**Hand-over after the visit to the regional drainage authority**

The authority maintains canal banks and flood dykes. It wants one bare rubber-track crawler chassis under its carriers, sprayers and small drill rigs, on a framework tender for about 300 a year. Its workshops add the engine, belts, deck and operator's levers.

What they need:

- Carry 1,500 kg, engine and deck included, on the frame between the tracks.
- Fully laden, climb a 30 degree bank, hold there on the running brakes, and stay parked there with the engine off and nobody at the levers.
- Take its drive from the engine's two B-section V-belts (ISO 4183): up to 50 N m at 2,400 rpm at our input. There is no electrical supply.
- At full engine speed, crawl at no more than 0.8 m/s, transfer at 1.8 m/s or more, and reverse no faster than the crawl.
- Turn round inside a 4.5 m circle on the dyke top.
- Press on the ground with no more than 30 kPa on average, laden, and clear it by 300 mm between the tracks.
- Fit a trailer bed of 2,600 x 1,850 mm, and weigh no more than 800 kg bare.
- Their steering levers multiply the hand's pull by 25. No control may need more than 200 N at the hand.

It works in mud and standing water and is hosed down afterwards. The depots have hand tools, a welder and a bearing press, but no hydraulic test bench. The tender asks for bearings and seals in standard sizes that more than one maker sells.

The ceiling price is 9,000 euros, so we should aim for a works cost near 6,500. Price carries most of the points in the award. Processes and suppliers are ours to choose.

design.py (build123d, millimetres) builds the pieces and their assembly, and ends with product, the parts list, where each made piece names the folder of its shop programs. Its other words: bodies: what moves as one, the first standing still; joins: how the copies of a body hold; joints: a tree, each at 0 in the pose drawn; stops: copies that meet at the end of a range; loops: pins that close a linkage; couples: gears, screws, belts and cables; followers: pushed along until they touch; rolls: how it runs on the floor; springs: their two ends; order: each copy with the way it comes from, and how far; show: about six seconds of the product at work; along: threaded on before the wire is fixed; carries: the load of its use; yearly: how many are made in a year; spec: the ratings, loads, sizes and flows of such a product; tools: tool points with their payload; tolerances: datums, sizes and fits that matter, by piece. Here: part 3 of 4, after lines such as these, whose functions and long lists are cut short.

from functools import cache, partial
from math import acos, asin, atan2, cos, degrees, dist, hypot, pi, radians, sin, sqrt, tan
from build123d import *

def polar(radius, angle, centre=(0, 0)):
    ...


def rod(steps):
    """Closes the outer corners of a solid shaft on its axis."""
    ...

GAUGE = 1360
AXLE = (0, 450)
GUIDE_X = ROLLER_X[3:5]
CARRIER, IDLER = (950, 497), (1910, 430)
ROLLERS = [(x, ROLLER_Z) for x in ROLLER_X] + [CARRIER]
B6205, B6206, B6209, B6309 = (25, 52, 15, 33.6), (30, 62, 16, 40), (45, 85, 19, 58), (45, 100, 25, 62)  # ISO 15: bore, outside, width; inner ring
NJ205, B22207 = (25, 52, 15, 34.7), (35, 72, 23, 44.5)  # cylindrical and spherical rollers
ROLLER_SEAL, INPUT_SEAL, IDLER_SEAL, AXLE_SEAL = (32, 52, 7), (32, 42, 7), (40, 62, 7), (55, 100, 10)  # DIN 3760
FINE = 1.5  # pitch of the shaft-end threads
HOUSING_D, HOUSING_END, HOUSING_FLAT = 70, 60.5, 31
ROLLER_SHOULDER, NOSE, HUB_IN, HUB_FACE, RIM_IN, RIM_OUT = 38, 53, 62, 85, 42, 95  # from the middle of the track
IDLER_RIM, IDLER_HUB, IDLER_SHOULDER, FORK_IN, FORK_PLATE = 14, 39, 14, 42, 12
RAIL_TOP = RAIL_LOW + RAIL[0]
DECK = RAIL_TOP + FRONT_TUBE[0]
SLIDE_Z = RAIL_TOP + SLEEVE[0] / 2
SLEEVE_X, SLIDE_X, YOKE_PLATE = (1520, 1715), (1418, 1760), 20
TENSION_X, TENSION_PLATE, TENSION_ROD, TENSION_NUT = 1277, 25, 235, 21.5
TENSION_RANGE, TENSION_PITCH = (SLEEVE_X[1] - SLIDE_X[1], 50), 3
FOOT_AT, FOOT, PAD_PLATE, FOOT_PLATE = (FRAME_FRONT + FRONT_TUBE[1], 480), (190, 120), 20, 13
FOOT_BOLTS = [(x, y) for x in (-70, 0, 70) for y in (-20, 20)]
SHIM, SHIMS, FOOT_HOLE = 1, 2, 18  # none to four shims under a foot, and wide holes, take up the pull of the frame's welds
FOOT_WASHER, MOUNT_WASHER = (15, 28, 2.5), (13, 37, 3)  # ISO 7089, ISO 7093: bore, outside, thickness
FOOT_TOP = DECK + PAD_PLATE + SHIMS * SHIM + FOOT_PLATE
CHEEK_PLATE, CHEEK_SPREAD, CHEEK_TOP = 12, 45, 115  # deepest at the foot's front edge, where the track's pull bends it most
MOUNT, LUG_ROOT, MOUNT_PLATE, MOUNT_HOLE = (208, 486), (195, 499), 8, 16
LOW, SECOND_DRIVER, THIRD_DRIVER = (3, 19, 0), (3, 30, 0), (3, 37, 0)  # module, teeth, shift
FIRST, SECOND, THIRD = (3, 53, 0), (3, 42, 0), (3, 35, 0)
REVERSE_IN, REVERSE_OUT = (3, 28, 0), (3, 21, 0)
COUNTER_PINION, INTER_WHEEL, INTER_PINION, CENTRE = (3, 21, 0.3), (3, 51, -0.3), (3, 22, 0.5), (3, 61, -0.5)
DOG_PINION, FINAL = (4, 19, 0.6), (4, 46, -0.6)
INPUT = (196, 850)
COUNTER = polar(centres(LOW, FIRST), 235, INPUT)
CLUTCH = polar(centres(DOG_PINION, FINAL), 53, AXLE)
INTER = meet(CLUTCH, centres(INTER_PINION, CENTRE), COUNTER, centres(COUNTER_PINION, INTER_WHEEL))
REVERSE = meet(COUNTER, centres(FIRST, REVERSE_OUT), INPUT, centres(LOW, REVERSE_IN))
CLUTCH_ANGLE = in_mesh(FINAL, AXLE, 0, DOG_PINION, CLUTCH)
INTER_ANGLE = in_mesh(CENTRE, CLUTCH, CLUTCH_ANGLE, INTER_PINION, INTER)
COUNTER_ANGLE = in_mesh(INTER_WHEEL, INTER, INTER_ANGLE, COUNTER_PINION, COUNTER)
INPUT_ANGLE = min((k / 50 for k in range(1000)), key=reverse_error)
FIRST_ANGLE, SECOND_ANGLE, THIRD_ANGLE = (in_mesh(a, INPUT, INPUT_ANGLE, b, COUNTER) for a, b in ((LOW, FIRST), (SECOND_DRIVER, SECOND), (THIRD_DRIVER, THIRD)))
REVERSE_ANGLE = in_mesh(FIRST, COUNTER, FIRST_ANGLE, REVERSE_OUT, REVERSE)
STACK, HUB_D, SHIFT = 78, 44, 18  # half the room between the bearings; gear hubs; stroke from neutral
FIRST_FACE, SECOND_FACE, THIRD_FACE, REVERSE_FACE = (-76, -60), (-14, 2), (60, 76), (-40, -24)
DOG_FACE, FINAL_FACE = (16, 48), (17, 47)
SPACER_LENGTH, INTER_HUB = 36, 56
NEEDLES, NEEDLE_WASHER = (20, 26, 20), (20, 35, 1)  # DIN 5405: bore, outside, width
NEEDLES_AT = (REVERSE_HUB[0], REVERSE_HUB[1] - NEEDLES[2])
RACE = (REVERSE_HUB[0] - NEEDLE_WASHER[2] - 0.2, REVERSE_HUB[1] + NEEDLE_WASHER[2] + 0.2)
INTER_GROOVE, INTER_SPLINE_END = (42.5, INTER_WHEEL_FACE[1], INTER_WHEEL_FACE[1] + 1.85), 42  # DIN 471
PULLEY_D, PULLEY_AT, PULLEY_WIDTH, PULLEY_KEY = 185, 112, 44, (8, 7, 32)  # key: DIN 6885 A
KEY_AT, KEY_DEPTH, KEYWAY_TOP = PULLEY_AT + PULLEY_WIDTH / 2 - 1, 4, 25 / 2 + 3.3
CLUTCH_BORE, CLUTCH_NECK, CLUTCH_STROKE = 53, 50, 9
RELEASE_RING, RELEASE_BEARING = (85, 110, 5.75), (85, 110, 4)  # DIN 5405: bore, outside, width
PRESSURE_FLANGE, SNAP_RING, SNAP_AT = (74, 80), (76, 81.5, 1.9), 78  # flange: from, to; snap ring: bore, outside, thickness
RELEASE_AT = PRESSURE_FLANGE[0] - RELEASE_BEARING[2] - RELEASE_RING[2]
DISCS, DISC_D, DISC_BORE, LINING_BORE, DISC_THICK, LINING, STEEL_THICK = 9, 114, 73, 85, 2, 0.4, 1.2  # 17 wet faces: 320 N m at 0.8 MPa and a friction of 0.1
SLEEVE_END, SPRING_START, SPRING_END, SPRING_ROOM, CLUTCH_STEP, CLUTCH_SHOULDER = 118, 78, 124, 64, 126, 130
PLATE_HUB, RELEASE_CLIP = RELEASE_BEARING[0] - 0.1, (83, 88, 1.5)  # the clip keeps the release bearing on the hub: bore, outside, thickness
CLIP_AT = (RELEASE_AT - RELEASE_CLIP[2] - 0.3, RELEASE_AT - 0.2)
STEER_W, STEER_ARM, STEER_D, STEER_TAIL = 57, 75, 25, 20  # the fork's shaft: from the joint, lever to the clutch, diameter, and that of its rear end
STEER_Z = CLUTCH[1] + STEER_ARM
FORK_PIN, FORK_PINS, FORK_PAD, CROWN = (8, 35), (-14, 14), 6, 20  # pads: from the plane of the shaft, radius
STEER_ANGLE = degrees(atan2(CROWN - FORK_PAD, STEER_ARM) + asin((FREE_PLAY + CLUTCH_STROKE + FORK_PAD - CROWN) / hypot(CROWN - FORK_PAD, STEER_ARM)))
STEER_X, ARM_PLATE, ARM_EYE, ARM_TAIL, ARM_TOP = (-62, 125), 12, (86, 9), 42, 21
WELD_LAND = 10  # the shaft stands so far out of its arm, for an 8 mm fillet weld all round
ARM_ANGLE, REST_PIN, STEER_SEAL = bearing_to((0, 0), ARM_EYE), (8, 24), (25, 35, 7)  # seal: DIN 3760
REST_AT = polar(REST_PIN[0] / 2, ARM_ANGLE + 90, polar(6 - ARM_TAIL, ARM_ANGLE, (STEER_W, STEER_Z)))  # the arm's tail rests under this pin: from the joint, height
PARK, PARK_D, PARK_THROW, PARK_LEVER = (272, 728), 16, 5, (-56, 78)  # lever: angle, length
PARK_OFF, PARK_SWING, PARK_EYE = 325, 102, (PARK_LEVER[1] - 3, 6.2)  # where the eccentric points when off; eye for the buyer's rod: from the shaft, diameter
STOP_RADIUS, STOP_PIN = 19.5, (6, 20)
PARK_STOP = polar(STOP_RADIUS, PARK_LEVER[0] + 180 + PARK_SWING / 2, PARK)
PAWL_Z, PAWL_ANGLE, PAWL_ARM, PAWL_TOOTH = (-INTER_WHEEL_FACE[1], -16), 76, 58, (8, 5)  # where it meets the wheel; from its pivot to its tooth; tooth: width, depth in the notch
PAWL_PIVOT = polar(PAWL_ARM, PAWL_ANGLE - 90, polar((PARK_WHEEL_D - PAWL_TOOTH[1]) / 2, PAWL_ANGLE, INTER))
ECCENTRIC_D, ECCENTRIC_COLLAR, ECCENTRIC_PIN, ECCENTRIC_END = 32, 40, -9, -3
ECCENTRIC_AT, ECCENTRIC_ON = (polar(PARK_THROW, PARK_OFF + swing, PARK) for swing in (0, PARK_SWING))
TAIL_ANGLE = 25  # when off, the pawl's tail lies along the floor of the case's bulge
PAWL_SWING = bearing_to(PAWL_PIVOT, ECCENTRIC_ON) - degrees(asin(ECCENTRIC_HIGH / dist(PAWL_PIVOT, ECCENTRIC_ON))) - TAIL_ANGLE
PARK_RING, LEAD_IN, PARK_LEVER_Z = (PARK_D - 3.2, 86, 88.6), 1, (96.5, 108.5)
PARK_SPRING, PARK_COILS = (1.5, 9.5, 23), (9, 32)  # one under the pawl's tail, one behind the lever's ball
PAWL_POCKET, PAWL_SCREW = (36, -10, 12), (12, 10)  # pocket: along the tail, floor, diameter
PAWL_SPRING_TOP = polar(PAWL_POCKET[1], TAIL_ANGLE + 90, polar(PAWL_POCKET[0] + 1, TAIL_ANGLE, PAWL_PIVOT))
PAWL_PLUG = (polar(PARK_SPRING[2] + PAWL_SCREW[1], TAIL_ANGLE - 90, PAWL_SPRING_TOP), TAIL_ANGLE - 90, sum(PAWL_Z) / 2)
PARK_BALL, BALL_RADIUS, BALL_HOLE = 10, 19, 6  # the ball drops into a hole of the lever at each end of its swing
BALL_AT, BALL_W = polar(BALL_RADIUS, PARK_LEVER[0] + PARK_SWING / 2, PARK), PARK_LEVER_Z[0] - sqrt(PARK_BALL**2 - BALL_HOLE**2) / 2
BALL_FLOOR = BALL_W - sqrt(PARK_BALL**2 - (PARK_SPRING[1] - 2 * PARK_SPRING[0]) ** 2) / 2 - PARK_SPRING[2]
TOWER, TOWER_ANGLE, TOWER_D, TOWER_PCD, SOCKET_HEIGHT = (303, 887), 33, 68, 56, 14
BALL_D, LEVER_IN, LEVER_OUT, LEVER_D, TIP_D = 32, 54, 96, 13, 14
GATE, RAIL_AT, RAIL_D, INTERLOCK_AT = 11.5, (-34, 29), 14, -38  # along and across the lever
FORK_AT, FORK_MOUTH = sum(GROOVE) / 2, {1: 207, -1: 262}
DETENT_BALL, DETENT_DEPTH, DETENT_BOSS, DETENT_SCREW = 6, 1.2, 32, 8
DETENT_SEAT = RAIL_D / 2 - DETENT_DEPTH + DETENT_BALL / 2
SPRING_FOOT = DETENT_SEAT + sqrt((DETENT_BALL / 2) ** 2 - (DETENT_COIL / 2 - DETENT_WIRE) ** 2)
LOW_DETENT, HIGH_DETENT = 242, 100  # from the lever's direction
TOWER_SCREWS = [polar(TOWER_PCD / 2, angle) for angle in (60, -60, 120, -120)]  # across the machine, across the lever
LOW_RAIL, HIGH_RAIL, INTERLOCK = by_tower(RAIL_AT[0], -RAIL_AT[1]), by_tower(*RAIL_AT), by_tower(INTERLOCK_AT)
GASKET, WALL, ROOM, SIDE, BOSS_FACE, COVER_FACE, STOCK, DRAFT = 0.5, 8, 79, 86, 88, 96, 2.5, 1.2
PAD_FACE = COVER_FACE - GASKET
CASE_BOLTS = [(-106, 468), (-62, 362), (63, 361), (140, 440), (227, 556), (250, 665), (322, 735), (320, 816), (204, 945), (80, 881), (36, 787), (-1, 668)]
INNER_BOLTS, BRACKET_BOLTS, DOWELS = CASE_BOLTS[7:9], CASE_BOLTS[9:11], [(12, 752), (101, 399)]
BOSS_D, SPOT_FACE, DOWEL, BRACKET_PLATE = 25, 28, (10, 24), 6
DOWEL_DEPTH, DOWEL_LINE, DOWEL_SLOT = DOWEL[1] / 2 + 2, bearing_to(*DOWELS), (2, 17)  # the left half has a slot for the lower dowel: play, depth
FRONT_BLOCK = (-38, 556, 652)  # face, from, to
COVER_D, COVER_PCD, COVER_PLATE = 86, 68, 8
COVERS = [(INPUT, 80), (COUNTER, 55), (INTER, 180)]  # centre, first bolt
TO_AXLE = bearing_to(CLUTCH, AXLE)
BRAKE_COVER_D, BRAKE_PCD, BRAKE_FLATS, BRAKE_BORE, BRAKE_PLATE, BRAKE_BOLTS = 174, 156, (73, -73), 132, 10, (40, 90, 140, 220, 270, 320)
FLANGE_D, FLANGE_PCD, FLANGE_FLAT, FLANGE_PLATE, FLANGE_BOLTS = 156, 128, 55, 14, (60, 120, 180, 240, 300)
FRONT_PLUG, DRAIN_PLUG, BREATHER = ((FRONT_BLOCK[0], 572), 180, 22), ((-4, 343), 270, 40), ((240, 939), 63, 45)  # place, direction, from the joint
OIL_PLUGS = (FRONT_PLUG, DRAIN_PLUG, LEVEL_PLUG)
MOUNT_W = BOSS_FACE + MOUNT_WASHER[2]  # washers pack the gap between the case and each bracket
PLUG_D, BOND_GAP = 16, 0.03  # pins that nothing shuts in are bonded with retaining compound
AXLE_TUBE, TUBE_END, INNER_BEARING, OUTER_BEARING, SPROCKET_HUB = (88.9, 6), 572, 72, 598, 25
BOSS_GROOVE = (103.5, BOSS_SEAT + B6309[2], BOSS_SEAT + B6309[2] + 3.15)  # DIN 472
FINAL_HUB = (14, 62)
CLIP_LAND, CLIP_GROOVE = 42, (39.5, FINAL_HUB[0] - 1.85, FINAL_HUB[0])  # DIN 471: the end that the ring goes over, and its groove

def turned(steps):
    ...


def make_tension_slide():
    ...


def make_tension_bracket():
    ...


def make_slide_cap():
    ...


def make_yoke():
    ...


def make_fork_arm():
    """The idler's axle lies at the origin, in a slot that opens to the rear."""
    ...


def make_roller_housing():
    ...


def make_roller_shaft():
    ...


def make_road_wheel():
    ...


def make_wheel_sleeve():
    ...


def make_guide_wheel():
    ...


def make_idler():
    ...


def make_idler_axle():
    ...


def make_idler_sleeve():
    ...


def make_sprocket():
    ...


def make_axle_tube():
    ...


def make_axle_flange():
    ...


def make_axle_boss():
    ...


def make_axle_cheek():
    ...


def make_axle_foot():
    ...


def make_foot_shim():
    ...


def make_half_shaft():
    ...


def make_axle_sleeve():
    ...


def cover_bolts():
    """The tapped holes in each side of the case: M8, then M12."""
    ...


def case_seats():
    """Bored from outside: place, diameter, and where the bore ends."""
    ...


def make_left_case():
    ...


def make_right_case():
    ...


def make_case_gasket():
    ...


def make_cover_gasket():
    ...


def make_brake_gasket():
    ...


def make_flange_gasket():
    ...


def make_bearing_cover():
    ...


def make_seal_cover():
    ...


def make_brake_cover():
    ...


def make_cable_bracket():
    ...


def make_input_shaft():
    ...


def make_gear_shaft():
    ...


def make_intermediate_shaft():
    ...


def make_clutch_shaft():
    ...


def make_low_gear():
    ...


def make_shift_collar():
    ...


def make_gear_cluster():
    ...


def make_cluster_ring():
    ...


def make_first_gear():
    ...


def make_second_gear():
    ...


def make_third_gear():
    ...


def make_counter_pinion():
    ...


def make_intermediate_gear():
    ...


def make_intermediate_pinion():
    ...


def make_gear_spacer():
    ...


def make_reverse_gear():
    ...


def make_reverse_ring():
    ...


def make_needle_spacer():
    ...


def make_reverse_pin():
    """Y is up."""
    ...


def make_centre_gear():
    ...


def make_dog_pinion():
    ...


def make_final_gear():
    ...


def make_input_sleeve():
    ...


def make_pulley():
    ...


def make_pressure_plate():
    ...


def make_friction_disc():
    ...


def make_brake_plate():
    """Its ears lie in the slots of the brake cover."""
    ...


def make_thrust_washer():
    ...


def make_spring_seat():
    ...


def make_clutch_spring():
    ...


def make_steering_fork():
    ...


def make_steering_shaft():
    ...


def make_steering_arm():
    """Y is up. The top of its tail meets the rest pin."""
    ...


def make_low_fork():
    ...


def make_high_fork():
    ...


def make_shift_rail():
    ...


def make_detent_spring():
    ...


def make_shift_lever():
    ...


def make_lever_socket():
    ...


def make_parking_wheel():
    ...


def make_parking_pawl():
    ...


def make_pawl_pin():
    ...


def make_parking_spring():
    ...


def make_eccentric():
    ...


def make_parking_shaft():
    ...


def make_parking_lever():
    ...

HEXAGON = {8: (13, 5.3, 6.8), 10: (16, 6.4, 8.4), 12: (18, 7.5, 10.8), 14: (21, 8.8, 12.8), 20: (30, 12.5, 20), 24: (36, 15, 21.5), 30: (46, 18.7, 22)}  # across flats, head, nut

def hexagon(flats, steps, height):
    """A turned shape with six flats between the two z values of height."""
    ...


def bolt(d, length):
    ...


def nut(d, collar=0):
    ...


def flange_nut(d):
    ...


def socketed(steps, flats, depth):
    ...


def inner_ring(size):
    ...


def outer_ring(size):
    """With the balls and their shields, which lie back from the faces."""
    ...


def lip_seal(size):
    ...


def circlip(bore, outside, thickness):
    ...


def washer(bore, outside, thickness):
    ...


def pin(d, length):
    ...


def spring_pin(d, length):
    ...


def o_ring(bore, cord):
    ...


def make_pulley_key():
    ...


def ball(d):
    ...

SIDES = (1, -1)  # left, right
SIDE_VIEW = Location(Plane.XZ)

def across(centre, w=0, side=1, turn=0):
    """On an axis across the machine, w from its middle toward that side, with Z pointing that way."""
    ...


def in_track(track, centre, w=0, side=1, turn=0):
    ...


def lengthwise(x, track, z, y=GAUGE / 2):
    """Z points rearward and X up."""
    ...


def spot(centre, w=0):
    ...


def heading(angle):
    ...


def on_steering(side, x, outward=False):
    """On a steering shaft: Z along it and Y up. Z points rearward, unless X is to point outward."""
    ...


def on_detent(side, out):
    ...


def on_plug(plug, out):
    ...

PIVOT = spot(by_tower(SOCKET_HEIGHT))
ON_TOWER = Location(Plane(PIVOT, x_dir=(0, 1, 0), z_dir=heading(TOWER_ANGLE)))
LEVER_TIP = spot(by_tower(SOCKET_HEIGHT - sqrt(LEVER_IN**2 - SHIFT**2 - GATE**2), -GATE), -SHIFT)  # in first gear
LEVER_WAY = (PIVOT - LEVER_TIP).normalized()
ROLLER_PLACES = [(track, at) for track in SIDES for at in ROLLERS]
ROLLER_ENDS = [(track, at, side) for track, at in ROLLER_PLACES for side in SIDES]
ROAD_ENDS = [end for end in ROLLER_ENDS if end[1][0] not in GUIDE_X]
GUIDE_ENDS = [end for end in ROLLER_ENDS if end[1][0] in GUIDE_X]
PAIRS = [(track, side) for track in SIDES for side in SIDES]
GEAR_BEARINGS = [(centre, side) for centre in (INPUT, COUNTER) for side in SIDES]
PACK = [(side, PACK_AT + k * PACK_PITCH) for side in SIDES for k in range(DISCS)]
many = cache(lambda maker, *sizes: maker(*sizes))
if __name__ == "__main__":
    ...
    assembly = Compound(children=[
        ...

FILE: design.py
        *[lengthwise(TENSION_X, t, RAIL_TOP) * Rot(0, 0, -90) * many(make_tension_bracket) for t in SIDES],  # Tension bracket
        *[lengthwise(SLIDE_X[0], t, SLIDE_Z) * many(make_tension_slide) for t in SIDES],  # Tension slide
        *[lengthwise(SLIDE_X[0] - YOKE_PLATE, t, SLIDE_Z) * many(make_slide_cap) for t in SIDES],  # Slide cap
        *[lengthwise(SLIDE_X[1], t, SLIDE_Z) * Rot(0, 0, 90) * many(make_yoke) for t in SIDES],  # Yoke
        *[in_track(t, IDLER, s * (FORK_IN + FORK_PLATE / 2) - FORK_PLATE / 2) * many(make_fork_arm) for t, s in PAIRS],  # Fork arm
        *[lengthwise(SLIDE_X[0], t, SLIDE_Z) * turned(rod([(24, -TENSION_ROD, -0.6), (24, 0)])) for t in SIDES],  # Tension rod
        *[lengthwise(x, t, SLIDE_Z) * many(nut, 24) for t in SIDES for x in (TENSION_X - TENSION_NUT, TENSION_X + TENSION_PLATE)],  # Tension nut
        *[in_track(t, IDLER) * many(make_idler) for t in SIDES],  # Idler
        *[in_track(t, IDLER) * many(make_idler_axle) for t in SIDES],  # Idler axle
        *[in_track(t, IDLER, 0, s) * many(make_idler_sleeve) for t, s in PAIRS],  # Idler sleeve
        *[in_track(t, IDLER, IDLER_SHOULDER, s) * many(inner_ring, B6206) for t, s in PAIRS],  # Idler bearing inner
        *[in_track(t, IDLER, IDLER_SHOULDER, s) * many(outer_ring, B6206) for t, s in PAIRS],  # Idler bearing outer
        *[in_track(t, IDLER, IDLER_HUB - IDLER_SEAL[2], s) * many(lip_seal, IDLER_SEAL) for t, s in PAIRS],  # Idler seal
        *[in_track(t, IDLER, FORK_IN + FORK_PLATE, s) * many(flange_nut, 20) for t, s in PAIRS],  # Idler nut
        *[in_track(t, at, turn=180 * (at == CARRIER)) * many(make_roller_housing) for t, at in ROLLER_PLACES],  # Roller housing
        *[in_track(t, at) * many(make_roller_shaft) for t, at in ROLLER_PLACES],  # Roller shaft
        *[in_track(t, at, ROLLER_SHOULDER, s) * many(inner_ring, B6205) for t, at, s in ROLLER_ENDS],  # Roller bearing inner
        *[in_track(t, at, ROLLER_SHOULDER, s) * many(outer_ring, B6205) for t, at, s in ROLLER_ENDS],  # Roller bearing outer
        *[in_track(t, at, HOUSING_END - ROLLER_SEAL[2], s) * many(lip_seal, ROLLER_SEAL) for t, at, s in ROLLER_ENDS],  # Roller seal
        *[in_track(t, at, 0, s) * many(make_wheel_sleeve) for t, at, s in ROLLER_ENDS],  # Wheel sleeve
        *[in_track(t, at, 0, s, at[0]) * many(make_road_wheel) for t, at, s in ROAD_ENDS],  # Road wheel
        *[in_track(t, at, 0, s) * many(make_guide_wheel) for t, at, s in GUIDE_ENDS],  # Guide wheel
        *[in_track(t, at, HUB_FACE, s) * many(flange_nut, 20) for t, at, s in ROLLER_ENDS],  # Wheel nut
        *[across(AXLE, GAUGE / 2, s) * many(make_sprocket) for s in SIDES],  # Sprocket
        *[across(AXLE, GAUGE / 2 + SPROCKET_HUB, s) * many(flange_nut, 30) for s in SIDES],  # Sprocket nut
        *[across(AXLE, 0, s) * many(make_half_shaft) for s in SIDES],  # Half-shaft
        *[across(AXLE, 0, s) * many(make_axle_sleeve) for s in SIDES],  # Axle sleeve
        *[across(AXLE, 0, s) * many(make_final_gear) for s in SIDES],  # Final gear
        *[across(AXLE, FINAL_HUB[0] - 1.75, s) * many(circlip, CLIP_GROOVE[0], 49, 1.75) for s in SIDES],  # Gear circlip
        *[across(AXLE, INNER_BEARING, s) * many(inner_ring, B6209) for s in SIDES],  # Axle bearing inner
        *[across(AXLE, INNER_BEARING, s) * many(outer_ring, B6209) for s in SIDES],  # Axle bearing outer
        *[across(AXLE, OUTER_BEARING, s) * many(inner_ring, B6309) for s in SIDES],  # Sprocket bearing inner
        *[across(AXLE, OUTER_BEARING, s) * many(outer_ring, B6309) for s in SIDES],  # Sprocket bearing outer
        *[across(AXLE, TUBE_END + BOSS_GROOVE[1], s) * many(circlip, 93, BOSS_GROOVE[0], 3) for s in SIDES],  # Bearing circlip
        *[across(AXLE, TUBE_END + 55.5, s) * many(lip_seal, AXLE_SEAL) for s in SIDES],  # Axle seal
        *[across(AXLE, COVER_FACE, s, TO_AXLE + 180) * many(make_axle_flange) for s in SIDES],  # Axle flange
        *[across(AXLE, COVER_FACE + FLANGE_PLATE, s) * many(make_axle_tube) for s in SIDES],  # Axle tube
        *[across(AXLE, TUBE_END, s) * many(make_axle_boss) for s in SIDES],  # Axle boss
        *[across(AXLE, t * FOOT_AT[1] + s * CHEEK_SPREAD - CHEEK_PLATE / 2) * many(make_axle_cheek) for t, s in PAIRS],  # Axle cheek
        *[Pos(FOOT_AT[0], -t * FOOT_AT[1], FOOT_TOP - FOOT_PLATE) * many(make_axle_foot) for t in SIDES],  # Axle foot
        *[Pos(FOOT_AT[0], -t * FOOT_AT[1], DECK + PAD_PLATE + k * SHIM) * many(make_foot_shim) for t in SIDES for k in range(SHIMS)],  # Foot shim
        *[Pos(FOOT_AT[0] + x, y - t * FOOT_AT[1], FOOT_TOP) * many(washer, *FOOT_WASHER) for t in SIDES for x, y in FOOT_BOLTS],  # Foot washer
        *[Pos(FOOT_AT[0] + x, y - t * FOOT_AT[1], FOOT_TOP + FOOT_WASHER[2]) * many(bolt, 14, 35) for t in SIDES for x, y in FOOT_BOLTS],  # Foot bolt, thread lock
        *[across(at, COVER_FACE + FLANGE_PLATE, s) * many(bolt, 12, 30) for s in SIDES for at in cover_bolts()[1]],  # Flange bolt, thread lock
        SIDE_VIEW * make_left_case(),  # Left case-1
        SIDE_VIEW * make_right_case(),  # Right case-1
        across((0, 0), -GASKET / 2) * make_case_gasket(),  # Case gasket-1
        *[across(at, -DOWEL[1] / 2) * many(pin, *DOWEL) for at in DOWELS],  # Case dowel
        *[across(at, BOSS_FACE) * many(bolt, 10, 190) for at in CASE_BOLTS if at not in BRACKET_BOLTS],  # Case bolt
        *[across(at, BOSS_FACE) * many(bolt, 10, 200) for at in BRACKET_BOLTS],  # Bracket bolt
        *[across(MOUNT, w, s) * many(washer, *MOUNT_WASHER) for w in (BOSS_FACE, MOUNT_W + MOUNT_PLATE) for s in SIDES],  # Mount washer
        across(MOUNT, MOUNT_W + MOUNT_PLATE + MOUNT_WASHER[2]) * bolt(12, 220),  # Mount bolt-1
        across(MOUNT, MOUNT_W + MOUNT_PLATE + MOUNT_WASHER[2], -1) * nut(12, 3.6),  # Mount nut-1
        across((0, 0), -BOSS_FACE - BRACKET_PLATE) * make_cable_bracket(),  # Cable bracket-1
        *[across(at, BOSS_FACE + BRACKET_PLATE * (at in BRACKET_BOLTS), -1) * many(nut, 10, 3) for at in CASE_BOLTS],  # Case nut
        *[on_plug(plug, -0.5) * socketed([(PLUG_D, -8, -0.8), (PLUG_D, 0, -0.5)], 8, 5) for plug in OIL_PLUGS],  # Oil plug
        on_plug(BREATHER, 0.5) * hexagon(17, rod([(PLUG_D, -9, -0.8), (PLUG_D, 0), (19.7, 0), (19.7, 5), (15, 5), (15, 10, 3)]), (0, 5)),  # Breather-1
        *[across(at, PAD_FACE, s, turn) * many(make_cover_gasket) for at, turn in COVERS for s in SIDES],  # Cover gasket
        *[across(CLUTCH, PAD_FACE, s, TO_AXLE) * many(make_brake_gasket) for s in SIDES],  # Brake gasket
        *[across(AXLE, PAD_FACE, s, TO_AXLE + 180) * many(make_flange_gasket) for s in SIDES],  # Flange gasket
        across(INPUT, COVER_FACE, 1, COVERS[0][1]) * make_seal_cover(),  # Seal cover-1
        across(INPUT, COVER_FACE + 5) * lip_seal(INPUT_SEAL),  # Input seal-1
        *[across(at, COVER_FACE, s, turn) * many(make_bearing_cover) for at, turn in COVERS for s in SIDES if (at, s) != (INPUT, 1)],  # Bearing cover
        *[across(CLUTCH, COVER_FACE, s, TO_AXLE) * many(make_brake_cover) for s in SIDES],  # Brake cover
        *[across(at, COVER_FACE + (COVER_PLATE if k < 9 else BRAKE_PLATE), s) * many(bolt, 8, 22) for s in SIDES for k, at in enumerate(cover_bolts()[0])],  # Cover bolt, thread lock
        *[across(at, STACK, s) * many(inner_ring, B6205) for at, s in GEAR_BEARINGS],  # Gear bearing inner
        *[across(at, STACK, s) * many(outer_ring, B6205) for at, s in GEAR_BEARINGS],  # Gear bearing outer
        *[across(INTER, STACK, s) * many(inner_ring, NJ205) for s in SIDES],  # Intermediate bearing inner
        *[across(INTER, STACK, s) * many(outer_ring, NJ205) for s in SIDES],  # Intermediate bearing outer
        across(INPUT, turn=INPUT_ANGLE) * make_input_shaft(),  # Input shaft-1
        across(INPUT) * make_input_sleeve(),  # Input sleeve-1
        across(INPUT, KEY_AT, turn=INPUT_ANGLE) * Pos(25 / 2 - KEY_DEPTH, 0) * Rot(0, 90, 0) * make_pulley_key(),  # Pulley key-1
        across(INPUT, PULLEY_AT, turn=INPUT_ANGLE) * make_pulley(),  # Pulley-1
        across(INPUT, PULLEY_AT + PULLEY_WIDTH) * flange_nut(20),  # Pulley nut-1
        across(INPUT, -SHIFT, turn=INPUT_ANGLE) * make_low_gear(),  # Low gear-1
        across(INPUT, -SHIFT) * make_shift_collar(),  # Shift collar-1
        across(INPUT, turn=INPUT_ANGLE) * make_gear_cluster(),  # Gear cluster-1
        across(INPUT, turn=INPUT_ANGLE) * make_cluster_ring(),  # Cluster ring-1
        across(COUNTER, turn=COUNTER_ANGLE) * make_gear_shaft(),  # Gear shaft-1
        across(COUNTER, turn=FIRST_ANGLE) * make_first_gear(),  # First gear-1
        across(COUNTER, turn=SECOND_ANGLE) * make_second_gear(),  # Second gear-1
        across(COUNTER, turn=THIRD_ANGLE) * make_third_gear(),  # Third gear-1
        across(COUNTER, turn=COUNTER_ANGLE) * make_counter_pinion(),  # Counter pinion-1
        across(COUNTER, SECOND_FACE[0] - SPACER_LENGTH, turn=COUNTER_ANGLE) * make_gear_spacer(),  # Gear spacer-1
        across(INTER, turn=INTER_ANGLE) * make_intermediate_shaft(),  # Intermediate shaft-1
        *[across(INTER, INTER_GROOVE[1], s) * many(circlip, INTER_GROOVE[0], 52, 1.75) for s in SIDES],  # Intermediate circlip
        across(INTER, turn=INTER_ANGLE) * make_intermediate_gear(),  # Intermediate gear-1
        across(INTER, turn=INTER_ANGLE) * make_intermediate_pinion(),  # Intermediate pinion-1
        across(INTER, turn=PAWL_ANGLE) * make_parking_wheel(),  # Parking wheel-1
        across(REVERSE, turn=REVERSE_ANGLE) * make_reverse_gear(),  # Reverse gear-1
        across(REVERSE, turn=REVERSE_ANGLE) * make_reverse_ring(),  # Reverse ring-1
        *[across(REVERSE, w) * many(washer, *NEEDLES) for w in NEEDLES_AT],  # Needle cage
        across(REVERSE) * make_needle_spacer(),  # Needle spacer-1
        *[across(REVERSE, w) * many(washer, *NEEDLE_WASHER) for w in (RACE[0], RACE[1] - NEEDLE_WASHER[2])],  # Reverse washer
        across(REVERSE) * make_reverse_pin(),  # Reverse pin-1
        across(CLUTCH) * make_clutch_shaft(),  # Clutch shaft-1
        across(CLUTCH, turn=CLUTCH_ANGLE) * make_centre_gear(),  # Centre gear-1
        *[across(CLUTCH, 0, s, CLUTCH_ANGLE) * many(make_dog_pinion) for s in SIDES],  # Dog pinion
        *[across(CLUTCH, RELEASE_AT, s) * many(washer, *RELEASE_RING) for s in SIDES],  # Release ring
        *[across(CLUTCH, RELEASE_AT + RELEASE_RING[2], s) * many(washer, *RELEASE_BEARING) for s in SIDES],  # Release bearing
        *[across(CLUTCH, CLIP_AT[0], s) * many(circlip, *RELEASE_CLIP) for s in SIDES],  # Release clip
        *[across(CLUTCH, 0, s, CLUTCH_ANGLE) * many(make_pressure_plate) for s in SIDES],  # Pressure plate
        *[across(CLUTCH, SNAP_AT, s) * many(circlip, *SNAP_RING) for s in SIDES],  # Snap ring
        *[across(CLUTCH, w + DISC_THICK / 2, s, CLUTCH_ANGLE) * many(make_friction_disc) for s, w in PACK],  # Friction disc
        *[across(CLUTCH, w + DISC_THICK, s, TO_AXLE) * many(make_brake_plate) for s, w in PACK],  # Brake plate
        *[across(CLUTCH, SPRING_START, s) * many(make_clutch_spring) for s in SIDES],  # Clutch spring
        *[across(CLUTCH, SPRING_END, s) * many(make_thrust_washer) for s in SIDES],  # Thrust washer
        *[across(CLUTCH, 0, s) * many(make_spring_seat) for s in SIDES],  # Spring seat
        *[across(CLUTCH, CLUTCH_SHOULDER, s) * many(inner_ring, B22207) for s in SIDES],  # Clutch bearing inner
        *[across(CLUTCH, CLUTCH_SHOULDER, s) * many(outer_ring, B22207) for s in SIDES],  # Clutch bearing outer
        *[on_steering(s, CLUTCH[0], outward=True) * many(make_steering_fork) for s in SIDES],  # Steering fork
        *[on_steering(s, STEER_X[0]) * many(make_steering_shaft) for s in SIDES],  # Steering shaft
        *[on_steering(s, STEER_X[0] + WELD_LAND + ARM_PLATE * (s > 0), outward=True) * Rot(0, 0, ARM_ANGLE) * many(make_steering_arm) for s in SIDES],  # Steering arm
        *[on_steering(s, FRONT_BLOCK[0] + 1 + STEER_SEAL[2]) * Rot(180, 0, 0) * many(lip_seal, STEER_SEAL) for s in SIDES],  # Steering seal
        *[on_steering(s, CLUTCH[0] + z) * Rot(0, 90, 0) * many(spring_pin, *FORK_PIN) for s in SIDES for z in FORK_PINS],  # Fork pin
        *[lengthwise(FRONT_BLOCK[0] - 1 - REST_PIN[1] / 2, s, REST_AT[1], REST_AT[0]) * many(pin, *REST_PIN) for s in SIDES],  # Rest pin
        across(LOW_RAIL, -SHIFT, turn=TOWER_ANGLE) * make_low_fork(),  # Low fork-1
        across(HIGH_RAIL, turn=TOWER_ANGLE) * make_high_fork(),  # High fork-1
        *[across(at, 0, s) * many(make_shift_rail) for at, s in ((HIGH_RAIL, 1), (LOW_RAIL, -1))],  # Shift rail
        *[on_detent(s, DETENT_SEAT) * many(ball, DETENT_BALL) for s in SIDES],  # Detent ball
        *[on_detent(s, SPRING_FOOT) * many(make_detent_spring) for s in SIDES],  # Detent spring
        *[on_detent(s, DETENT_BOSS) * socketed([(8, -DETENT_SCREW, -0.6), (8, 0)], 4, 3) for s in SIDES],  # Detent screw, thread lock
        *[across(INTERLOCK, 8, s) * many(pin, 8, 70) for s in SIDES],  # Interlock pin
        *[ON_TOWER * Rot(turn, 0, 0) * many(make_lever_socket) for turn in (180, 0)],  # Lever socket
        ON_TOWER * o_ring(31, 3),  # Lever O-ring-1
        Location(Plane(PIVOT, z_dir=LEVER_WAY)) * make_shift_lever(),  # Shift lever-1
        *[ON_TOWER * Pos(*at, SOCKET_HEIGHT) * socketed([(6, -35, -0.6), (6, 0), (10, 0), (10, 6, -0.6)], 5, 3.3) for at in TOWER_SCREWS],  # Socket screw, thread lock
        across(PARK, turn=PARK_OFF) * make_parking_shaft(),  # Parking shaft-1
        across(ECCENTRIC_AT, turn=PARK_OFF) * make_eccentric(),  # Eccentric-1
        across(PARK, PARK_LEVER_Z[0], turn=PARK_LEVER[0]) * make_parking_lever(),  # Parking lever-1
        across(ECCENTRIC_AT, ECCENTRIC_PIN, turn=PARK_OFF) * Rot(0, 90, 0) * many(spring_pin, 5, 40),  # Parking pin-1
        across(PARK, sum(PARK_LEVER_Z) / 2, turn=PARK_LEVER[0] + 90) * Rot(0, 90, 0) * many(spring_pin, 5, 40),  # Parking pin-2
        across(PARK_STOP, PAD_FACE - STOP_PIN[1] / 2) * pin(*STOP_PIN),  # Stop pin-1
        across(PARK, sum(PARK_RING[1:]) / 2) * o_ring(12.5, 2),  # Parking O-ring-1
        across(PAWL_PIVOT, PAWL_Z[0], turn=TAIL_ANGLE) * make_parking_pawl(),  # Parking pawl-1
        across(PAWL_PIVOT) * make_pawl_pin(),  # Pawl pin-1
        on_plug(PAWL_PLUG, -PAWL_SCREW[1] - PARK_SPRING[2]) * many(make_parking_spring),  # Parking spring-1

        on_plug(PAWL_PLUG, 0) * socketed([(PAWL_SCREW[0], -PAWL_SCREW[1], -0.6), (PAWL_SCREW[0], 0)], 6, 3.9),  # Pawl screw, thread lock-1
        across(BALL_AT, BALL_FLOOR) * many(make_parking_spring),  # Parking spring-2
        across(BALL_AT, BALL_W) * ball(PARK_BALL),  # Parking ball-1
    ])


# ---------------------------------------------------------------- product
BLACK, YELLOW, STEEL = "#1c1d1f paint", "#eab81e paint", "steel"
WEAR_PLATE, BEARING_STEEL = "wear steel 450 HB", "bearing steel 100Cr6"
S235, S355, C45, CRMO, CASE_STEEL, IRON, DUCTILE = "mild steel S235", "structural steel S355", "steel C45", "alloy steel 42CrMo4", "case-hardening steel 16MnCr5", "cast iron", "ductile iron"
PAYLOAD = 1500  # kg, with the buyer's engine and deck
HANDS = ((1, "left", 1), (2, "right", -1))  # copy, name, side
X, Y, Z = Vector(1, 0, 0), Vector(0, 1, 0), Vector(0, 0, 1)


def made(material, finish, *names, **more):
    return {name: {"folder": name.lower().replace(" ", "_").replace("-", "_"), "material": material, "finish": finish, **more} for name in names}


def thread(male, d, pitch, start, end):
    return {"male": male, "d": d, "pitch": pitch, "from": list(start), "to": list(end)}


def end_threads(size, sides=SIDES):
    return [thread(True, size[0], FINE, (0, 0, side * size[1]), (0, 0, side * size[2])) for side in sides]


def flange_nuts(d, finish, *names):
    sold_as = {20: "serrated flange lock nut DIN 6923 M20x1.5", 30: "self-locking flanged axle nut M30x1.5"}[d]
    return {name: {"bought": sold_as, "material": STEEL, "finish": finish, "threads": [thread(False, d, FINE, (0, 0, 0), (0, 0, HEXAGON[d][2]))]} for name in names}


def rolling_bearing(name, sold_as, grams=None):
    return {f"{name} bearing {part}": {"bought": sold_as, "finish": STEEL, **({"material": BEARING_STEEL, "grams": grams * share} if grams else {})} for part, share in (("inner", 0.3), ("outer", 0.7))}


def seal(size):
    return {"bought": "lip seal DIN 3760 AS {}x{}x{}".format(*size), "material": "rubber NBR", "finish": "black rubber"}


def clip(sold_as):
    return {"bought": sold_as, "material": "spring steel", "finish": "blackened steel", "flexible": True}


def n(name, *numbers):
    return [f"{name}-{k}" for k in numbers]


def both(name, k):
    """The two copies of a piece that belong to the k-th of something."""
    return n(name, 2 * k - 1, 2 * k)


def rings(name, k):
    return [f"{name} bearing inner-{k}", f"{name} bearing outer-{k}"]


def pack(name, k):
    return n(name, *range(DISCS * (k - 1) + 1, DISCS * k + 1))


def put(copies, way=None, travel=60):
    return {"put": copies, **({"from": list(way), "travel": travel} if way else {})}


def group(name, steps, way, travel):
    return [{"group": name, "steps": steps}, put(["@" + name], way, travel)]


def hinge(name, at, axis=Y, on="frame", **more):
    return {"name": name, "type": "hinge", "on": on, "moves": name, "at": list(at), "axis": list(axis), **more}


def slide(name, at, axis, travel, on="frame", **more):
    return {"name": name, "type": "slide", "on": on, "moves": name, "at": list(at), "axis": list(axis), "range": list(travel), **more}


def tension_screw(name, side, on, **more):
    return hinge(name, (TENSION_X, -side * GAUGE / 2, SLIDE_Z), -X, on, type="screw", pitch=TENSION_PITCH, **more)


def mesh(follows, drive, gear, driver, between):
    return {"follows": follows, "drive": drive, "ratio": -driver[1] / gear[1], "between": between}


def wheel_of(end):
    return f"Guide wheel-{GUIDE_ENDS.index(end) + 1}" if end in GUIDE_ENDS else f"Road wheel-{ROAD_ENDS.index(end) + 1}"


def ends_toward(side):
    return [k for k, end in enumerate(ROLLER_ENDS, 1) if end[2] == side]


bodies, joins, joints, couples, followers, stops, springs, loops = {"frame": []}, [], [], [], [], [], [], []
weld = lambda copy, *others: joins.extend([copy, other, "weld"] for other in others)  # MIG
press = lambda copy, *others: joins.extend([copy, other, "press"] for other in others)
glue = lambda copy, *others: joins.extend([copy, other, "glue"] for other in others)

# The drive, from the pulley to the sprockets. The chassis is sold without an engine, so it has no drives; 2,400 rpm give 0.71, 1.42 and 2.1 m/s
bodies |= {
    "input": ["Input shaft-1", "Input sleeve-1", "Pulley key-1", "Pulley-1", "Pulley nut-1", *both("Gear bearing inner", 1)],
    "low gear": ["Low gear-1", "Shift collar-1"],
    "gear cluster": ["Gear cluster-1", "Cluster ring-1"],
    "countershaft": ["Gear shaft-1", "First gear-1", "Second gear-1", "Third gear-1", "Counter pinion-1", "Gear spacer-1", *both("Gear bearing inner", 2)],
    "intermediate shaft": ["Intermediate shaft-1", "Intermediate gear-1", "Intermediate pinion-1", "Parking wheel-1", *both("Intermediate circlip", 1), *both("Intermediate bearing inner", 1)],
    "reverse idler": ["Reverse gear-1", "Reverse ring-1", *both("Needle cage", 1), "Needle spacer-1"],
    "clutch shaft": ["Clutch shaft-1", "Centre gear-1", *(copy for name in ("Spring seat", "Thrust washer", "Clutch spring", "Clutch bearing inner") for copy in both(name, 1)),
                     *pack("Friction disc", 1), *pack("Friction disc", 2)],  # the discs turn with their pinion, which slides through them
}
joints += [hinge(name, spot(at)) for name, at in (("input", INPUT), ("countershaft", COUNTER), ("intermediate shaft", INTER), ("reverse idler", REVERSE), ("clutch shaft", CLUTCH))]
couples += [
    mesh("countershaft", "input", FIRST, LOW, ["First gear-1", "Low gear-1"]),  # first gear only; the sliding gears also give second, third and reverse
    mesh("reverse idler", "countershaft", REVERSE_OUT, FIRST, ["Reverse gear-1", "First gear-1"]),
    mesh("intermediate shaft", "countershaft", INTER_WHEEL, COUNTER_PINION, ["Intermediate gear-1", "Counter pinion-1"]),
    mesh("clutch shaft", "intermediate shaft", CENTRE, INTER_PINION, ["Centre gear-1", "Intermediate pinion-1"]),
]
press("Input shaft-1", *both("Gear bearing inner", 1))
press("Gear shaft-1", *both("Gear bearing inner", 2))
press("Intermediate shaft-1", *both("Intermediate bearing inner", 1))
press("Centre gear-1", "Clutch shaft-1")
press("Shift collar-1", "Low gear-1")
press("Cluster ring-1", "Gear cluster-1")
press("Reverse ring-1", "Reverse gear-1")
press("Input seal-1", "Seal cover-1")
press("Right case-1", *n("Case dowel", 1, 2), "Reverse pin-1", "Pawl pin-1")

TENSION_TURNS = [360 * travel / TENSION_PITCH for travel in TENSION_RANGE]
for k, hand, side in HANDS:
    out, case = -side * Y, f"{hand.capitalize()} case-1"
    bodies |= {
        f"{hand} sprocket": [*(f"{name}-{k}" for name in ("Half-shaft", "Final gear", "Gear circlip", "Axle sleeve", "Sprocket", "Sprocket nut", "Axle bearing inner", "Sprocket bearing inner"))],
        f"{hand} clutch": [f"{name}-{k}" for name in ("Dog pinion", "Pressure plate", "Snap ring", "Release bearing", "Release ring", "Release clip")],  # the ring stands still once the fork meets it
        f"{hand} steering": [*(f"{name}-{k}" for name in ("Steering shaft", "Steering fork", "Steering arm")), *both("Fork pin", k)],
        f"{hand} tension": [*(f"{name}-{k}" for name in ("Tension slide", "Slide cap", "Yoke", "Tension rod", "Idler axle")),
                            *(copy for name in ("Fork arm", "Idler sleeve", "Idler bearing inner", "Idler nut") for copy in both(name, k))],
        f"{hand} lock nut": [f"Tension nut-{2 * k - 1}"],
        f"{hand} tension nut": [f"Tension nut-{2 * k}"],
        f"{hand} idler": [f"Idler-{k}", *both("Idler bearing outer", k), *both("Idler seal", k)],
    }
    joints += [
        hinge(f"{hand} sprocket", spot(AXLE, side * GAUGE / 2)),
        hinge(f"{hand} steering", (CLUTCH[0], -side * STEER_W, STEER_Z), -side * X, range=[0, STEER_ANGLE], holds_by="hand"),
        slide(f"{hand} clutch", spot(CLUTCH, side * DOG_FACE[1]), out, (0, CLUTCH_STROKE), "clutch shaft"),
        slide(f"{hand} tension", (SLEEVE_X[0], -side * GAUGE / 2, SLIDE_Z), X, TENSION_RANGE),  # this track is tight near 0; the rest is for fitting it, and for a longer or worn one
        tension_screw(f"{hand} lock nut", side, f"{hand} tension", range=[0, TENSION_TURNS[1]]),
        tension_screw(f"{hand} tension nut", side, f"{hand} tension", range=TENSION_TURNS, after={f"{hand} lock nut": TENSION_TURNS[1]}),
        hinge(f"{hand} idler", spot(IDLER, side * GAUGE / 2), on=f"{hand} tension"),
    ]
    couples += [
        mesh(f"{hand} sprocket", "clutch shaft", FINAL, DOG_PINION, [f"Final gear-{k}", f"Dog pinion-{k}"]),  # only while the dogs are in: drawn out, the pinion runs free or is braked
        {"follows": f"{hand} idler", "drive": f"{hand} sprocket", "between": [f"Idler-{k}", f"Sprocket-{k}"], "belt": f"Track-{k}"},
    ]
    followers += [{"joint": f"{hand} clutch", "between": [f"Release ring-{k}", f"Steering fork-{k}"], "toward": -1},
                  {"joint": f"{hand} tension", "between": [f"Tension nut-{2 * k}", f"Tension bracket-{k}"], "toward": -1}]  # the track's pull holds the nut on its bracket
    springs += [{"copy": f"Clutch spring-{k}", "from": [f"{hand} clutch", list(spot(CLUTCH, side * SPRING_START))], "to": ["clutch shaft", list(spot(CLUTCH, side * SPRING_END))]}]
    stops += [{"joint": f"{hand} clutch", "at": CLUTCH_STROKE, "between": [f"Pressure plate-{k}", pack("Friction disc", k)[0]]},
              {"joint": f"{hand} steering", "at": 0, "between": [f"Steering arm-{k}", f"Rest pin-{k}"]},
              {"joint": f"{hand} tension", "at": TENSION_RANGE[0], "between": [f"Yoke-{k}", f"Tension sleeve-{k}"]}]
    press(f"Half-shaft-{k}", f"Axle bearing inner-{k}", f"Sprocket bearing inner-{k}")
    press(f"Axle boss-{k}", f"Axle seal-{k}")
    press(f"Clutch bearing inner-{k}", "Clutch shaft-1")
    press(f"Steering fork-{k}", *both("Fork pin", k))
    press(f"Steering shaft-{k}", *both("Fork pin", k))
    glue(case, f"Interlock pin-{k}", f"Rest pin-{k}")
    press(case, f"Steering seal-{k}")
    press(f"Idler-{k}", *both("Idler bearing outer", k), *both("Idler seal", k))
    weld(f"Steering arm-{k}", f"Steering shaft-{k}")
    weld(f"Axle tube-{k}", f"Axle flange-{k}", f"Axle boss-{k}", *both("Axle cheek", k))
    weld(f"Axle foot-{k}", *both("Axle cheek", k))
    weld(f"Tension slide-{k}", f"Slide cap-{k}", f"Yoke-{k}")
    weld(f"Tension rod-{k}", f"Slide cap-{k}")
    weld(f"Yoke-{k}", *both("Fork arm", k))
    # The side frame
    between = [f"Front filler-{k}", f"Rear filler-{k}", *both("Post", k)]
    weld(f"Roller beam-{k}", *between, f"Front plate-{k}", f"Rear plate-{k}")
    weld(f"Upper rail-{k}", *between, f"Front plate-{k}", f"Rear plate-{k}", *both("Carrier leg", k), f"Tension sleeve-{k}", f"Tension bracket-{k}", f"Brace-{k}", *n("Front cross tube", 1, 2))
    weld(f"Filler cap-{2 * k - 1}", f"Front filler-{k}")
    weld(f"Filler cap-{2 * k}", f"Rear filler-{k}")
    weld(f"Carrier seat-{k}", *both("Carrier leg", k))
    weld(f"Tension sleeve-{k}", *n("Rear cross tube", 1, 2))
    weld(f"Brace-{k}", f"Brace cap-{k}", "Front cross tube-2")
    weld("Front cross tube-1", f"Cross tube cap-{2 * k - 1}", f"Axle pad-{k}", f"Mount bracket-{k}")
    weld("Front cross tube-2", f"Cross tube cap-{2 * k}", f"Axle pad-{k}")
weld("Front cross tube-1", "Front cross tube-2")
weld("Rear cross tube-1", "Rear cross tube-2")

guide_rollers = []
for k, (track, at) in enumerate(ROLLER_PLACES, 1):
    copy, hand, _ = HANDS[track < 0]
    name = f"{hand} carrier" if at == CARRIER else f"{hand} roller {ROLLERS.index(at) + 1}"
    bodies[name] = [f"Roller shaft-{k}", *(wheel_of((track, at, side)) for side in SIDES), *both("Wheel sleeve", k), *both("Wheel nut", k), *both("Roller bearing inner", k)]
    joints += [hinge(name, spot(at, track * GAUGE / 2))]
    if at[0] in GUIDE_X:
        guide_rollers += [name]
    else:
        couples += [{"follows": name, "drive": f"{hand} sprocket", "between": [wheel_of((track, at, track)), f"Sprocket-{copy}"], "belt": f"Track-{copy}"}]
    press(f"Roller shaft-{k}", *both("Roller bearing inner", k))
    press(f"Roller housing-{k}", *both("Roller seal", k))
    weld(f"Roller housing-{k}", *([f"Carrier seat-{copy}"] if at == CARRIER else [f"Roller beam-{copy}", f"Guide bar-{copy}"]))

# Gear change: the lever moves one fork at a time, and each fork its gear
TO_NEUTRAL, TO_GATE = degrees(asin(SHIFT / LEVER_IN)), degrees(asin(GATE / sqrt(LEVER_IN**2 - SHIFT**2)))
GATE_ANGLE = TOWER_ANGLE + TO_GATE
bodies |= {"shift lever": ["Shift lever-1"], "low fork": ["Low fork-1", "Detent spring-2", "Detent screw, thread lock-2"], "high fork": ["High fork-1", "Detent spring-1", "Detent screw, thread lock-1"],
           "low detent": ["Detent ball-2"], "high detent": ["Detent ball-1"]}
joints += [
    hinge("shift lever", PIVOT, heading(GATE_ANGLE + 90), range=[0, 2 * TO_NEUTRAL]),  # a ball in an H gate, which also crosses in neutral and works the high fork
    slide("low fork", spot(LOW_RAIL, -FORK_AT), -Y, (0, 2 * SHIFT), holds_by=["Detent ball-2", "Shift rail-2"]),
    slide("high fork", spot(HIGH_RAIL, FORK_AT), -Y, (-SHIFT, SHIFT), holds_by=["Detent ball-1", "Shift rail-1"]),
    slide("low gear", spot(INPUT, -FORK_AT), -Y, (0, 2 * SHIFT), "input"),
    slide("gear cluster", spot(INPUT, FORK_AT), -Y, (-SHIFT, SHIFT), "input"),
]
loops += [
    {"between": ["low fork", "shift lever"], "type": "slot", "at": list(LEVER_TIP), "axis": list(heading(GATE_ANGLE + 90)), "along": list(heading(GATE_ANGLE))},
    {"between": ["low fork", "low gear"], "type": "slot", "at": list(spot(INPUT, -FORK_AT - SHIFT)), "axis": list(Y), "along": list(heading(FORK_MOUTH[-1]))},
    {"between": ["high fork", "gear cluster"], "type": "slot", "at": list(spot(INPUT, FORK_AT)), "axis": list(Y), "along": list(heading(FORK_MOUTH[1]))},
]
for k, name, side, angle in ((1, "high", 1, HIGH_DETENT), (2, "low", -1, LOW_DETENT)):
    joints += [slide(f"{name} detent", on_detent(side, DETENT_SEAT).position, heading(TOWER_ANGLE + angle), (0, DETENT_DEPTH), f"{name} fork")]
    followers += [{"joint": f"{name} detent", "between": [f"Detent ball-{k}", f"Shift rail-{k}"], "toward": -1}]
    springs += [{"copy": f"Detent spring-{k}", "from": [f"{name} detent", list(on_detent(side, SPRING_FOOT).position)], "to": [f"{name} fork", list(on_detent(side, DETENT_BOSS - DETENT_SCREW).position)]}]

# Parking lock: the eccentric lets go of the pawl's tail, and the spring drops the tooth into the next notch that comes; a ball holds the lever on and off
bodies |= {"parking lever": ["Parking shaft-1", "Eccentric-1", "Parking lever-1", "Parking O-ring-1", *n("Parking pin", 1, 2)], "parking pawl": ["Parking pawl-1"], "parking detent": ["Parking ball-1"]}
joints += [hinge("parking lever", spot(PARK), -Y, range=[0, PARK_SWING], holds_by=["Parking ball-1", "Parking lever-1"]),
           hinge("parking pawl", spot(PAWL_PIVOT, sum(PAWL_Z) / 2), -Y, range=[0, PAWL_SWING]),
           slide("parking detent", spot(BALL_AT, BALL_W), Y, (0, BALL_W + PARK_BALL / 2 - PARK_LEVER_Z[0]))]
stops += [{"joint": "parking lever", "at": angle, "between": ["Parking lever-1", "Stop pin-1"]} for angle in (0, PARK_SWING)]
followers += [{"joint": "parking pawl", "between": ["Parking pawl-1", "Eccentric-1"], "toward": 1}, {"joint": "parking detent", "between": ["Parking ball-1", "Parking lever-1"], "toward": -1}]
springs += [{"copy": "Parking spring-1", "from": ["parking pawl", list(spot(PAWL_SPRING_TOP, PAWL_PLUG[2]))], "to": ["frame", list(on_plug(PAWL_PLUG, -PAWL_SCREW[1]).position)]},
            {"copy": "Parking spring-2", "from": ["parking detent", list(spot(BALL_AT, BALL_FLOOR + PARK_SPRING[2]))], "to": ["frame", list(spot(BALL_AT, BALL_FLOOR))]}]
glue("Stop pin-1", "Left case-1")
press("Parking pin-1", "Eccentric-1", "Parking shaft-1")
press("Parking pin-2", "Parking lever-1", "Parking shaft-1")


def side_frame(k):
    housings = n("Roller housing", *range(9 * k - 8, 9 * k))
    return [put([f"Roller beam-{k}"]), put(housings, -Z), put([f"Guide bar-{k}"], -Z), put([f"Front filler-{k}", f"Rear filler-{k}", *both("Post", k)], Z), put(both("Filler cap", k), Z, 90),
            put([f"Upper rail-{k}"], Z), put([f"Front plate-{k}"], -X), put([f"Rear plate-{k}"], X),
            put([*both("Carrier leg", k), f"Tension sleeve-{k}", f"Tension bracket-{k}"], Z), put([f"Carrier seat-{k}"], Z), put([f"Roller housing-{9 * k}"], Z)]


def idler_unit(k):
    steps = [put([f"Idler-{k}"]), put([f"Idler axle-{k}"], Y, 130)]
    for copy, out in ((2 * k - 1, -Y), (2 * k, Y)):
        steps += [put(rings("Idler", copy), out, 70), put([f"Idler sleeve-{copy}"], out), put([f"Idler seal-{copy}"], out)]
    slide_steps = [put([f"Tension slide-{k}"]), put([f"Slide cap-{k}"], -X), put([f"Yoke-{k}"], X), put(both("Fork arm", k), X), put([f"Tension rod-{k}"], -X, 30), put([f"Tension nut-{2 * k}"], -X, 150)]
    return [*group(f"slide {k}", slide_steps, X, 600), put([f"Tension nut-{2 * k - 1}"], -X, 110), *group(f"idler {k}", steps, X, 200), put([f"Idler nut-{2 * k - 1}"], -Y, 30), put([f"Idler nut-{2 * k}"], Y, 30)]


def roller_shaft(k):
    """Its left bearing is pressed on at the bench; the right one is drawn on by the shaft's thread."""
    return group(f"roller shaft {k}", [put([f"Roller shaft-{k}"]), put(rings("Roller", 2 * k - 1), -Y, 75)], -Y, 180)


def rollers(side):
    ends, out = ends_toward(side), -side * Y
    return [put(n("Wheel sleeve", *ends), out), put(n("Roller seal", *ends), out), put([wheel_of(ROLLER_ENDS[k - 1]) for k in ends], out, 70), put(n("Wheel nut", *ends), out, 30)]


def opened(*copies):
    return {"put": list(copies), "in_place": "opened"}


def case_side(k, hand, side):
    """One half of the case with its steering fork and its whole axle."""
    out = -side * Y
    axle = [put([f"Half-shaft-{k}"]), put(rings("Axle", k), -out, 90)]
    shaft = [put([f"Steering shaft-{k}"]), put([f"Steering arm-{k}"], -X, 30)]
    housing = [put([f"Axle tube-{k}"]), put([f"Axle cheek-{2 * k - 1 + (side > 0)}"], out, 160), put([f"Axle cheek-{2 * k - (side > 0)}"], out, 70), put([f"Axle foot-{k}"], -Z),
               put([f"Axle flange-{k}"], -out, 20), put([f"Axle boss-{k}"], out, 20)]
    return [put([f"{hand.capitalize()} case-1"]), put([f"Interlock pin-{k}", f"Steering fork-{k}"], -out, 120), put([f"Steering seal-{k}", f"Rest pin-{k}"], -X, 20),
            *group(f"{hand} steering shaft", shaft, -X, 190), put(both("Fork pin", k), -out, 90),
            *group(f"{hand} half-shaft", axle, out, 110), put([f"Final gear-{k}"], -out, 90), opened(f"Gear circlip-{k}"),
            put([f"Flange gasket-{k}"], out, 650), *group(f"{hand} axle housing", housing, out, 650),
            *({"put": [f"Flange bolt, thread lock-{j}"], "path": [list(out * 80), list(heading(TO_AXLE + 180 + angle) * 400)]} for j, angle in enumerate(FLANGE_BOLTS, 5 * k - 4)),
            put(rings("Sprocket", k), out, 140), opened(f"Bearing circlip-{k}"), put([f"Axle sleeve-{k}"], out, 110), put([f"Axle seal-{k}"], out, 110)]


def sliding_set(k, name, gear, ring, mouth, angle):
    way = heading(TOWER_ANGLE + angle)
    steps = [put([f"{name} fork-1"]), put([f"Shift rail-{k}"], Y, 200), put([f"Detent ball-{k}"], way, 35), put([f"Detent spring-{k}"], way, 30), put([f"Detent screw, thread lock-{k}"], way, 15),
             *group(f"{name.lower()} slider", [put([gear]), put([ring], -Y, 30)], heading(mouth), 90)]
    return group(f"{name.lower()} set", steps, -Y, 200)


def bolts_of(k, brake):
    small = len(cover_bolts()[0])
    numbers = range(small * (k - 1) + 1, small * k + 1)
    return n("Cover bolt, thread lock", *(numbers[-len(BRAKE_BOLTS):] if brake else numbers[:-len(BRAKE_BOLTS)]))


def shaft_covers(k, side):
    out = -side * Y
    return [put(n("Cover gasket", k, k + 2, k + 4), out, 90), put(n("Bearing cover", *((2, 4) if side > 0 else (1, 3, 5))), out, 20),
            *(group("seal cover", [put(["Seal cover-1"]), put(["Input seal-1"], out, 20)], out, 90) if side > 0 else []), put(bolts_of(k, False), out, 30)]


def brake(k, side):
    """All that goes on one end of the clutch shaft after its pinion."""
    out = -side * Y
    on = lambda *copies: [put([copy], out, 115) for copy in copies]
    release = [put([f"Pressure plate-{k}"]), put([f"Release bearing-{k}"], -out, 30), put([f"Release ring-{k}"], -out, 30), opened(f"Release clip-{k}")]
    return [*group(f"release {k}", release, out, 115), opened(f"Snap ring-{k}"),
            *(step for pair in zip(pack("Friction disc", k), pack("Brake plate", k)) for step in on(*pair)),
            *on(f"Clutch spring-{k}", f"Thrust washer-{k}", f"Spring seat-{k}"), put(rings("Clutch", k), out, 40)]  # warmed, the bearing slides on


down = lambda *copies: put(list(copies), -Y, 200)
past_axle = lambda copies, way, travel: {"put": copies, "path": [list(way * travel), list(heading(TO_AXLE + 180) * 600)]}
standing = lambda shaft, bearing, *more: group(shaft.lower(), [put([shaft]), put(bearing, Y, 30), *more], -Y, 200)
reverse_idler = [put(["Reverse pin-1"]), *(put([copy], Y, 70) for copy in ("Reverse washer-2", "Needle cage-2", "Needle spacer-1", "Needle cage-1")),
                 *group("reverse gears", [put(["Reverse gear-1"]), put(["Reverse ring-1"], -Y, 30)], Y, 70), put(["Reverse washer-1"], Y, 20)]
clutch_shaft = [put(["Clutch shaft-1"]), down("Centre gear-1")]  # at the bench, the warmed gear is pressed onto its collar, with the bare shaft on an anvil
parking = [put(["Parking shaft-1"]), put(["Eccentric-1"], Y, 80), put(["Parking pin-1"], heading(PARK_OFF), 40), opened("Parking O-ring-1")]
gearbox = [  # built up in the right half, where each shaft stands in its bearing; last, it takes about 8 litres of gear oil through the breather's hole, up to the level plug
    *case_side(*HANDS[1]),
    down(*n("Case dowel", 1, 2)),
    *standing("Input shaft-1", rings("Gear", 2)),
    *standing("Gear shaft-1", rings("Gear", 4)),
    *standing("Intermediate shaft-1", rings("Intermediate", 2), opened("Intermediate circlip-2")),
    down("First gear-1"),
    *sliding_set(2, "Low", "Low gear-1", "Shift collar-1", FORK_MOUTH[-1], LOW_DETENT),
    *group("reverse idler", reverse_idler, -Y, 200),
    down("Parking wheel-1", "Gear spacer-1"),
    *group("pawl", [put(["Pawl pin-1"]), put(["Parking pawl-1"], Y, 60)], -Y, 200),
    *group("parking lock", parking, -Y, 200),
    put(["Parking spring-1"], heading(PAWL_PLUG[1]), 40),
    put(["Pawl screw, thread lock-1"], heading(PAWL_PLUG[1]), 15),
    down("Intermediate pinion-1", "Second gear-1"),
    *group("clutch shaft", clutch_shaft, -Y, 200),  # its journal stands in a cupped anvil that reaches up to the open brake bore
    down("Dog pinion-1", "Counter pinion-1"),
    down("Intermediate gear-1"),
    opened("Intermediate circlip-1"),
    *sliding_set(1, "High", "Gear cluster-1", "Cluster ring-1", FORK_MOUTH[1], HIGH_DETENT),
    down("Third gear-1"),
    down("Case gasket-1"),
    *group("left half", case_side(*HANDS[0]), -Y, 200),
    put([*n("Case bolt", *range(1, len(CASE_BOLTS) - 1)), *n("Bracket bolt", 1, 2)], -Y, 205),
    put(["Cable bracket-1"], Y, 30),
    put(n("Case nut", *range(1, len(CASE_BOLTS) + 1)), Y, 30),
    put([*rings("Gear", 1), *rings("Gear", 3), *rings("Intermediate", 1)], -Y, 95),  # each shaft stands on an anvil that reaches up through its open seat
    *shaft_covers(1, 1),
    *brake(1, 1),
    put(["Brake gasket-1"], -Y, 90),
    put(["Brake cover-1"], -Y, 90),
    past_axle(bolts_of(1, True), -Y, 110),
    *shaft_covers(2, -1),  # turned over in its nest, the case carries all four shafts on its left covers, and the anvils come off
    put(["Dog pinion-2"], Y, 160),
    *brake(2, -1),
    put(["Brake gasket-2"], Y, 90),
    put(["Brake cover-2"], Y, 90),
    past_axle(bolts_of(2, True), Y, 110),
    put(["Stop pin-1", "Parking spring-2"], -Y, 40),
    put(["Parking ball-1"], -Y, 20),
    put(["Parking lever-1"], -Y, 20),
    put(["Parking pin-2"], heading(PARK_LEVER[0] + 90), 45),
    {"group": "lever", "steps": [put(["Shift lever-1"]), opened("Lever O-ring-1"), put(["Lever socket-1"], -LEVER_WAY, 80), put(["Lever socket-2"], LEVER_WAY, 110)]},
    {"put": ["@lever"], "path": [list(heading(GATE_ANGLE) * 13), list(-Y * 6), list(LEVER_WAY * 70)]},
    put(n("Socket screw, thread lock", 1, 2, 3, 4), heading(TOWER_ANGLE), 40),
    *(put([copy], heading(plug[1]), 15) for copy, plug in zip([*n("Oil plug", 1, 2, 3), "Breather-1"], (*OIL_PLUGS, BREATHER))),
    put(["Input sleeve-1"], -Y, 90),
    put(["Pulley key-1"], heading(INPUT_ANGLE), 15),
    put(["Pulley-1"], -Y, 70),
    put(["Pulley nut-1"], -Y, 30),
]
order = [
    *side_frame(1),
    put(["Front cross tube-1"], Z),
    put(["Front cross tube-2"], Z),
    put(["Rear cross tube-1"], Y),
    put(["Rear cross tube-2"], Y),
    {"group": "right frame", "steps": side_frame(2)},
    put(["@right frame"], Y, 100),
    put([*n("Brace", 1, 2), *n("Axle pad", 1, 2), *n("Mount bracket", 1, 2)], Z),
    put([*n("Cross tube cap", 1, 2), "Brace cap-1"], -Y, 20),
    put([*n("Cross tube cap", 3, 4), "Brace cap-2"], Y, 20),
    *(step for k in range(1, len(ROLLER_PLACES) + 1) for step in roller_shaft(k)),
    put([ring for k in ends_toward(-1) for ring in rings("Roller", k)], Y, 75),
    *rollers(1),
    *rollers(-1),
    *idler_unit(1),
    *idler_unit(2),
    *(put(n("Foot shim", k, k + SHIMS), Z, 20) for k in range(1, SHIMS + 1)),
    *group("gearbox", gearbox, Z, 300),
    *(put(n(name, *range(1, 2 * len(FOOT_BOLTS) + 1)), Z, 40) for name in ("Foot washer", "Foot bolt, thread lock")),
    put(n("Mount washer", 1, 2), X, 60),
    put(["Mount washer-3"], -Y, 20),
    put(["Mount bolt-1"], -Y, 230),
    put(["Mount washer-4"], Y, 25),
    put(["Mount nut-1"], Y, 25),
    *(put([f"{name}-{k}"], -side * Y, 80) for k, _, side in HANDS for name in ("Sprocket", "Sprocket nut")),
    {"put": n("Track", 1, 2), "in_place": "wound"},  # endless, and levered on with the idlers drawn in
]


def case_tolerances(side):
    """Each half is bored from its joint face and dowel holes."""
    dowels = [[*polar(DOWEL[0] / 2, DOWEL_LINE + 90, at), side * DOWEL_DEPTH / 2] for at in DOWELS]
    seats = [{"at": [*at, side * SIDE], "size": "H8" if at == CLUTCH else "H7", "position": 0.06, "ra": 1.6} for at, _, _ in case_seats()]
    return {"general": "ISO 2768-mK", "datums": [[*LUG_ROOT, side * GASKET / 2], *dowels], "features": [{"at": dowels[0], "size": "H7", "position": 0.06}, *seats]}


product = {
    "name": "Rubber-track crawler chassis",
    "yearly": 300,
    "pieces": {
        **made(S235, BLACK, "Roller beam", "Upper rail", "Front filler", "Rear filler", "Filler cap", "Post", "Front plate", "Rear plate", "Carrier leg", "Carrier seat", "Guide bar",
               "Front cross tube", "Cross tube cap", "Rear cross tube", "Brace", "Brace cap", "Axle pad", "Mount bracket", "Slide cap",
               "Fork arm", "Cable bracket"),
        **made(S355, BLACK, "Roller housing", "Axle tube", "Axle flange", "Axle boss", "Axle cheek", "Axle foot", "Tension bracket", "Tension sleeve", "Tension slide", "Yoke", "Steering arm"),
        **made(DUCTILE, BLACK, "Road wheel", "Guide wheel", "Idler"),
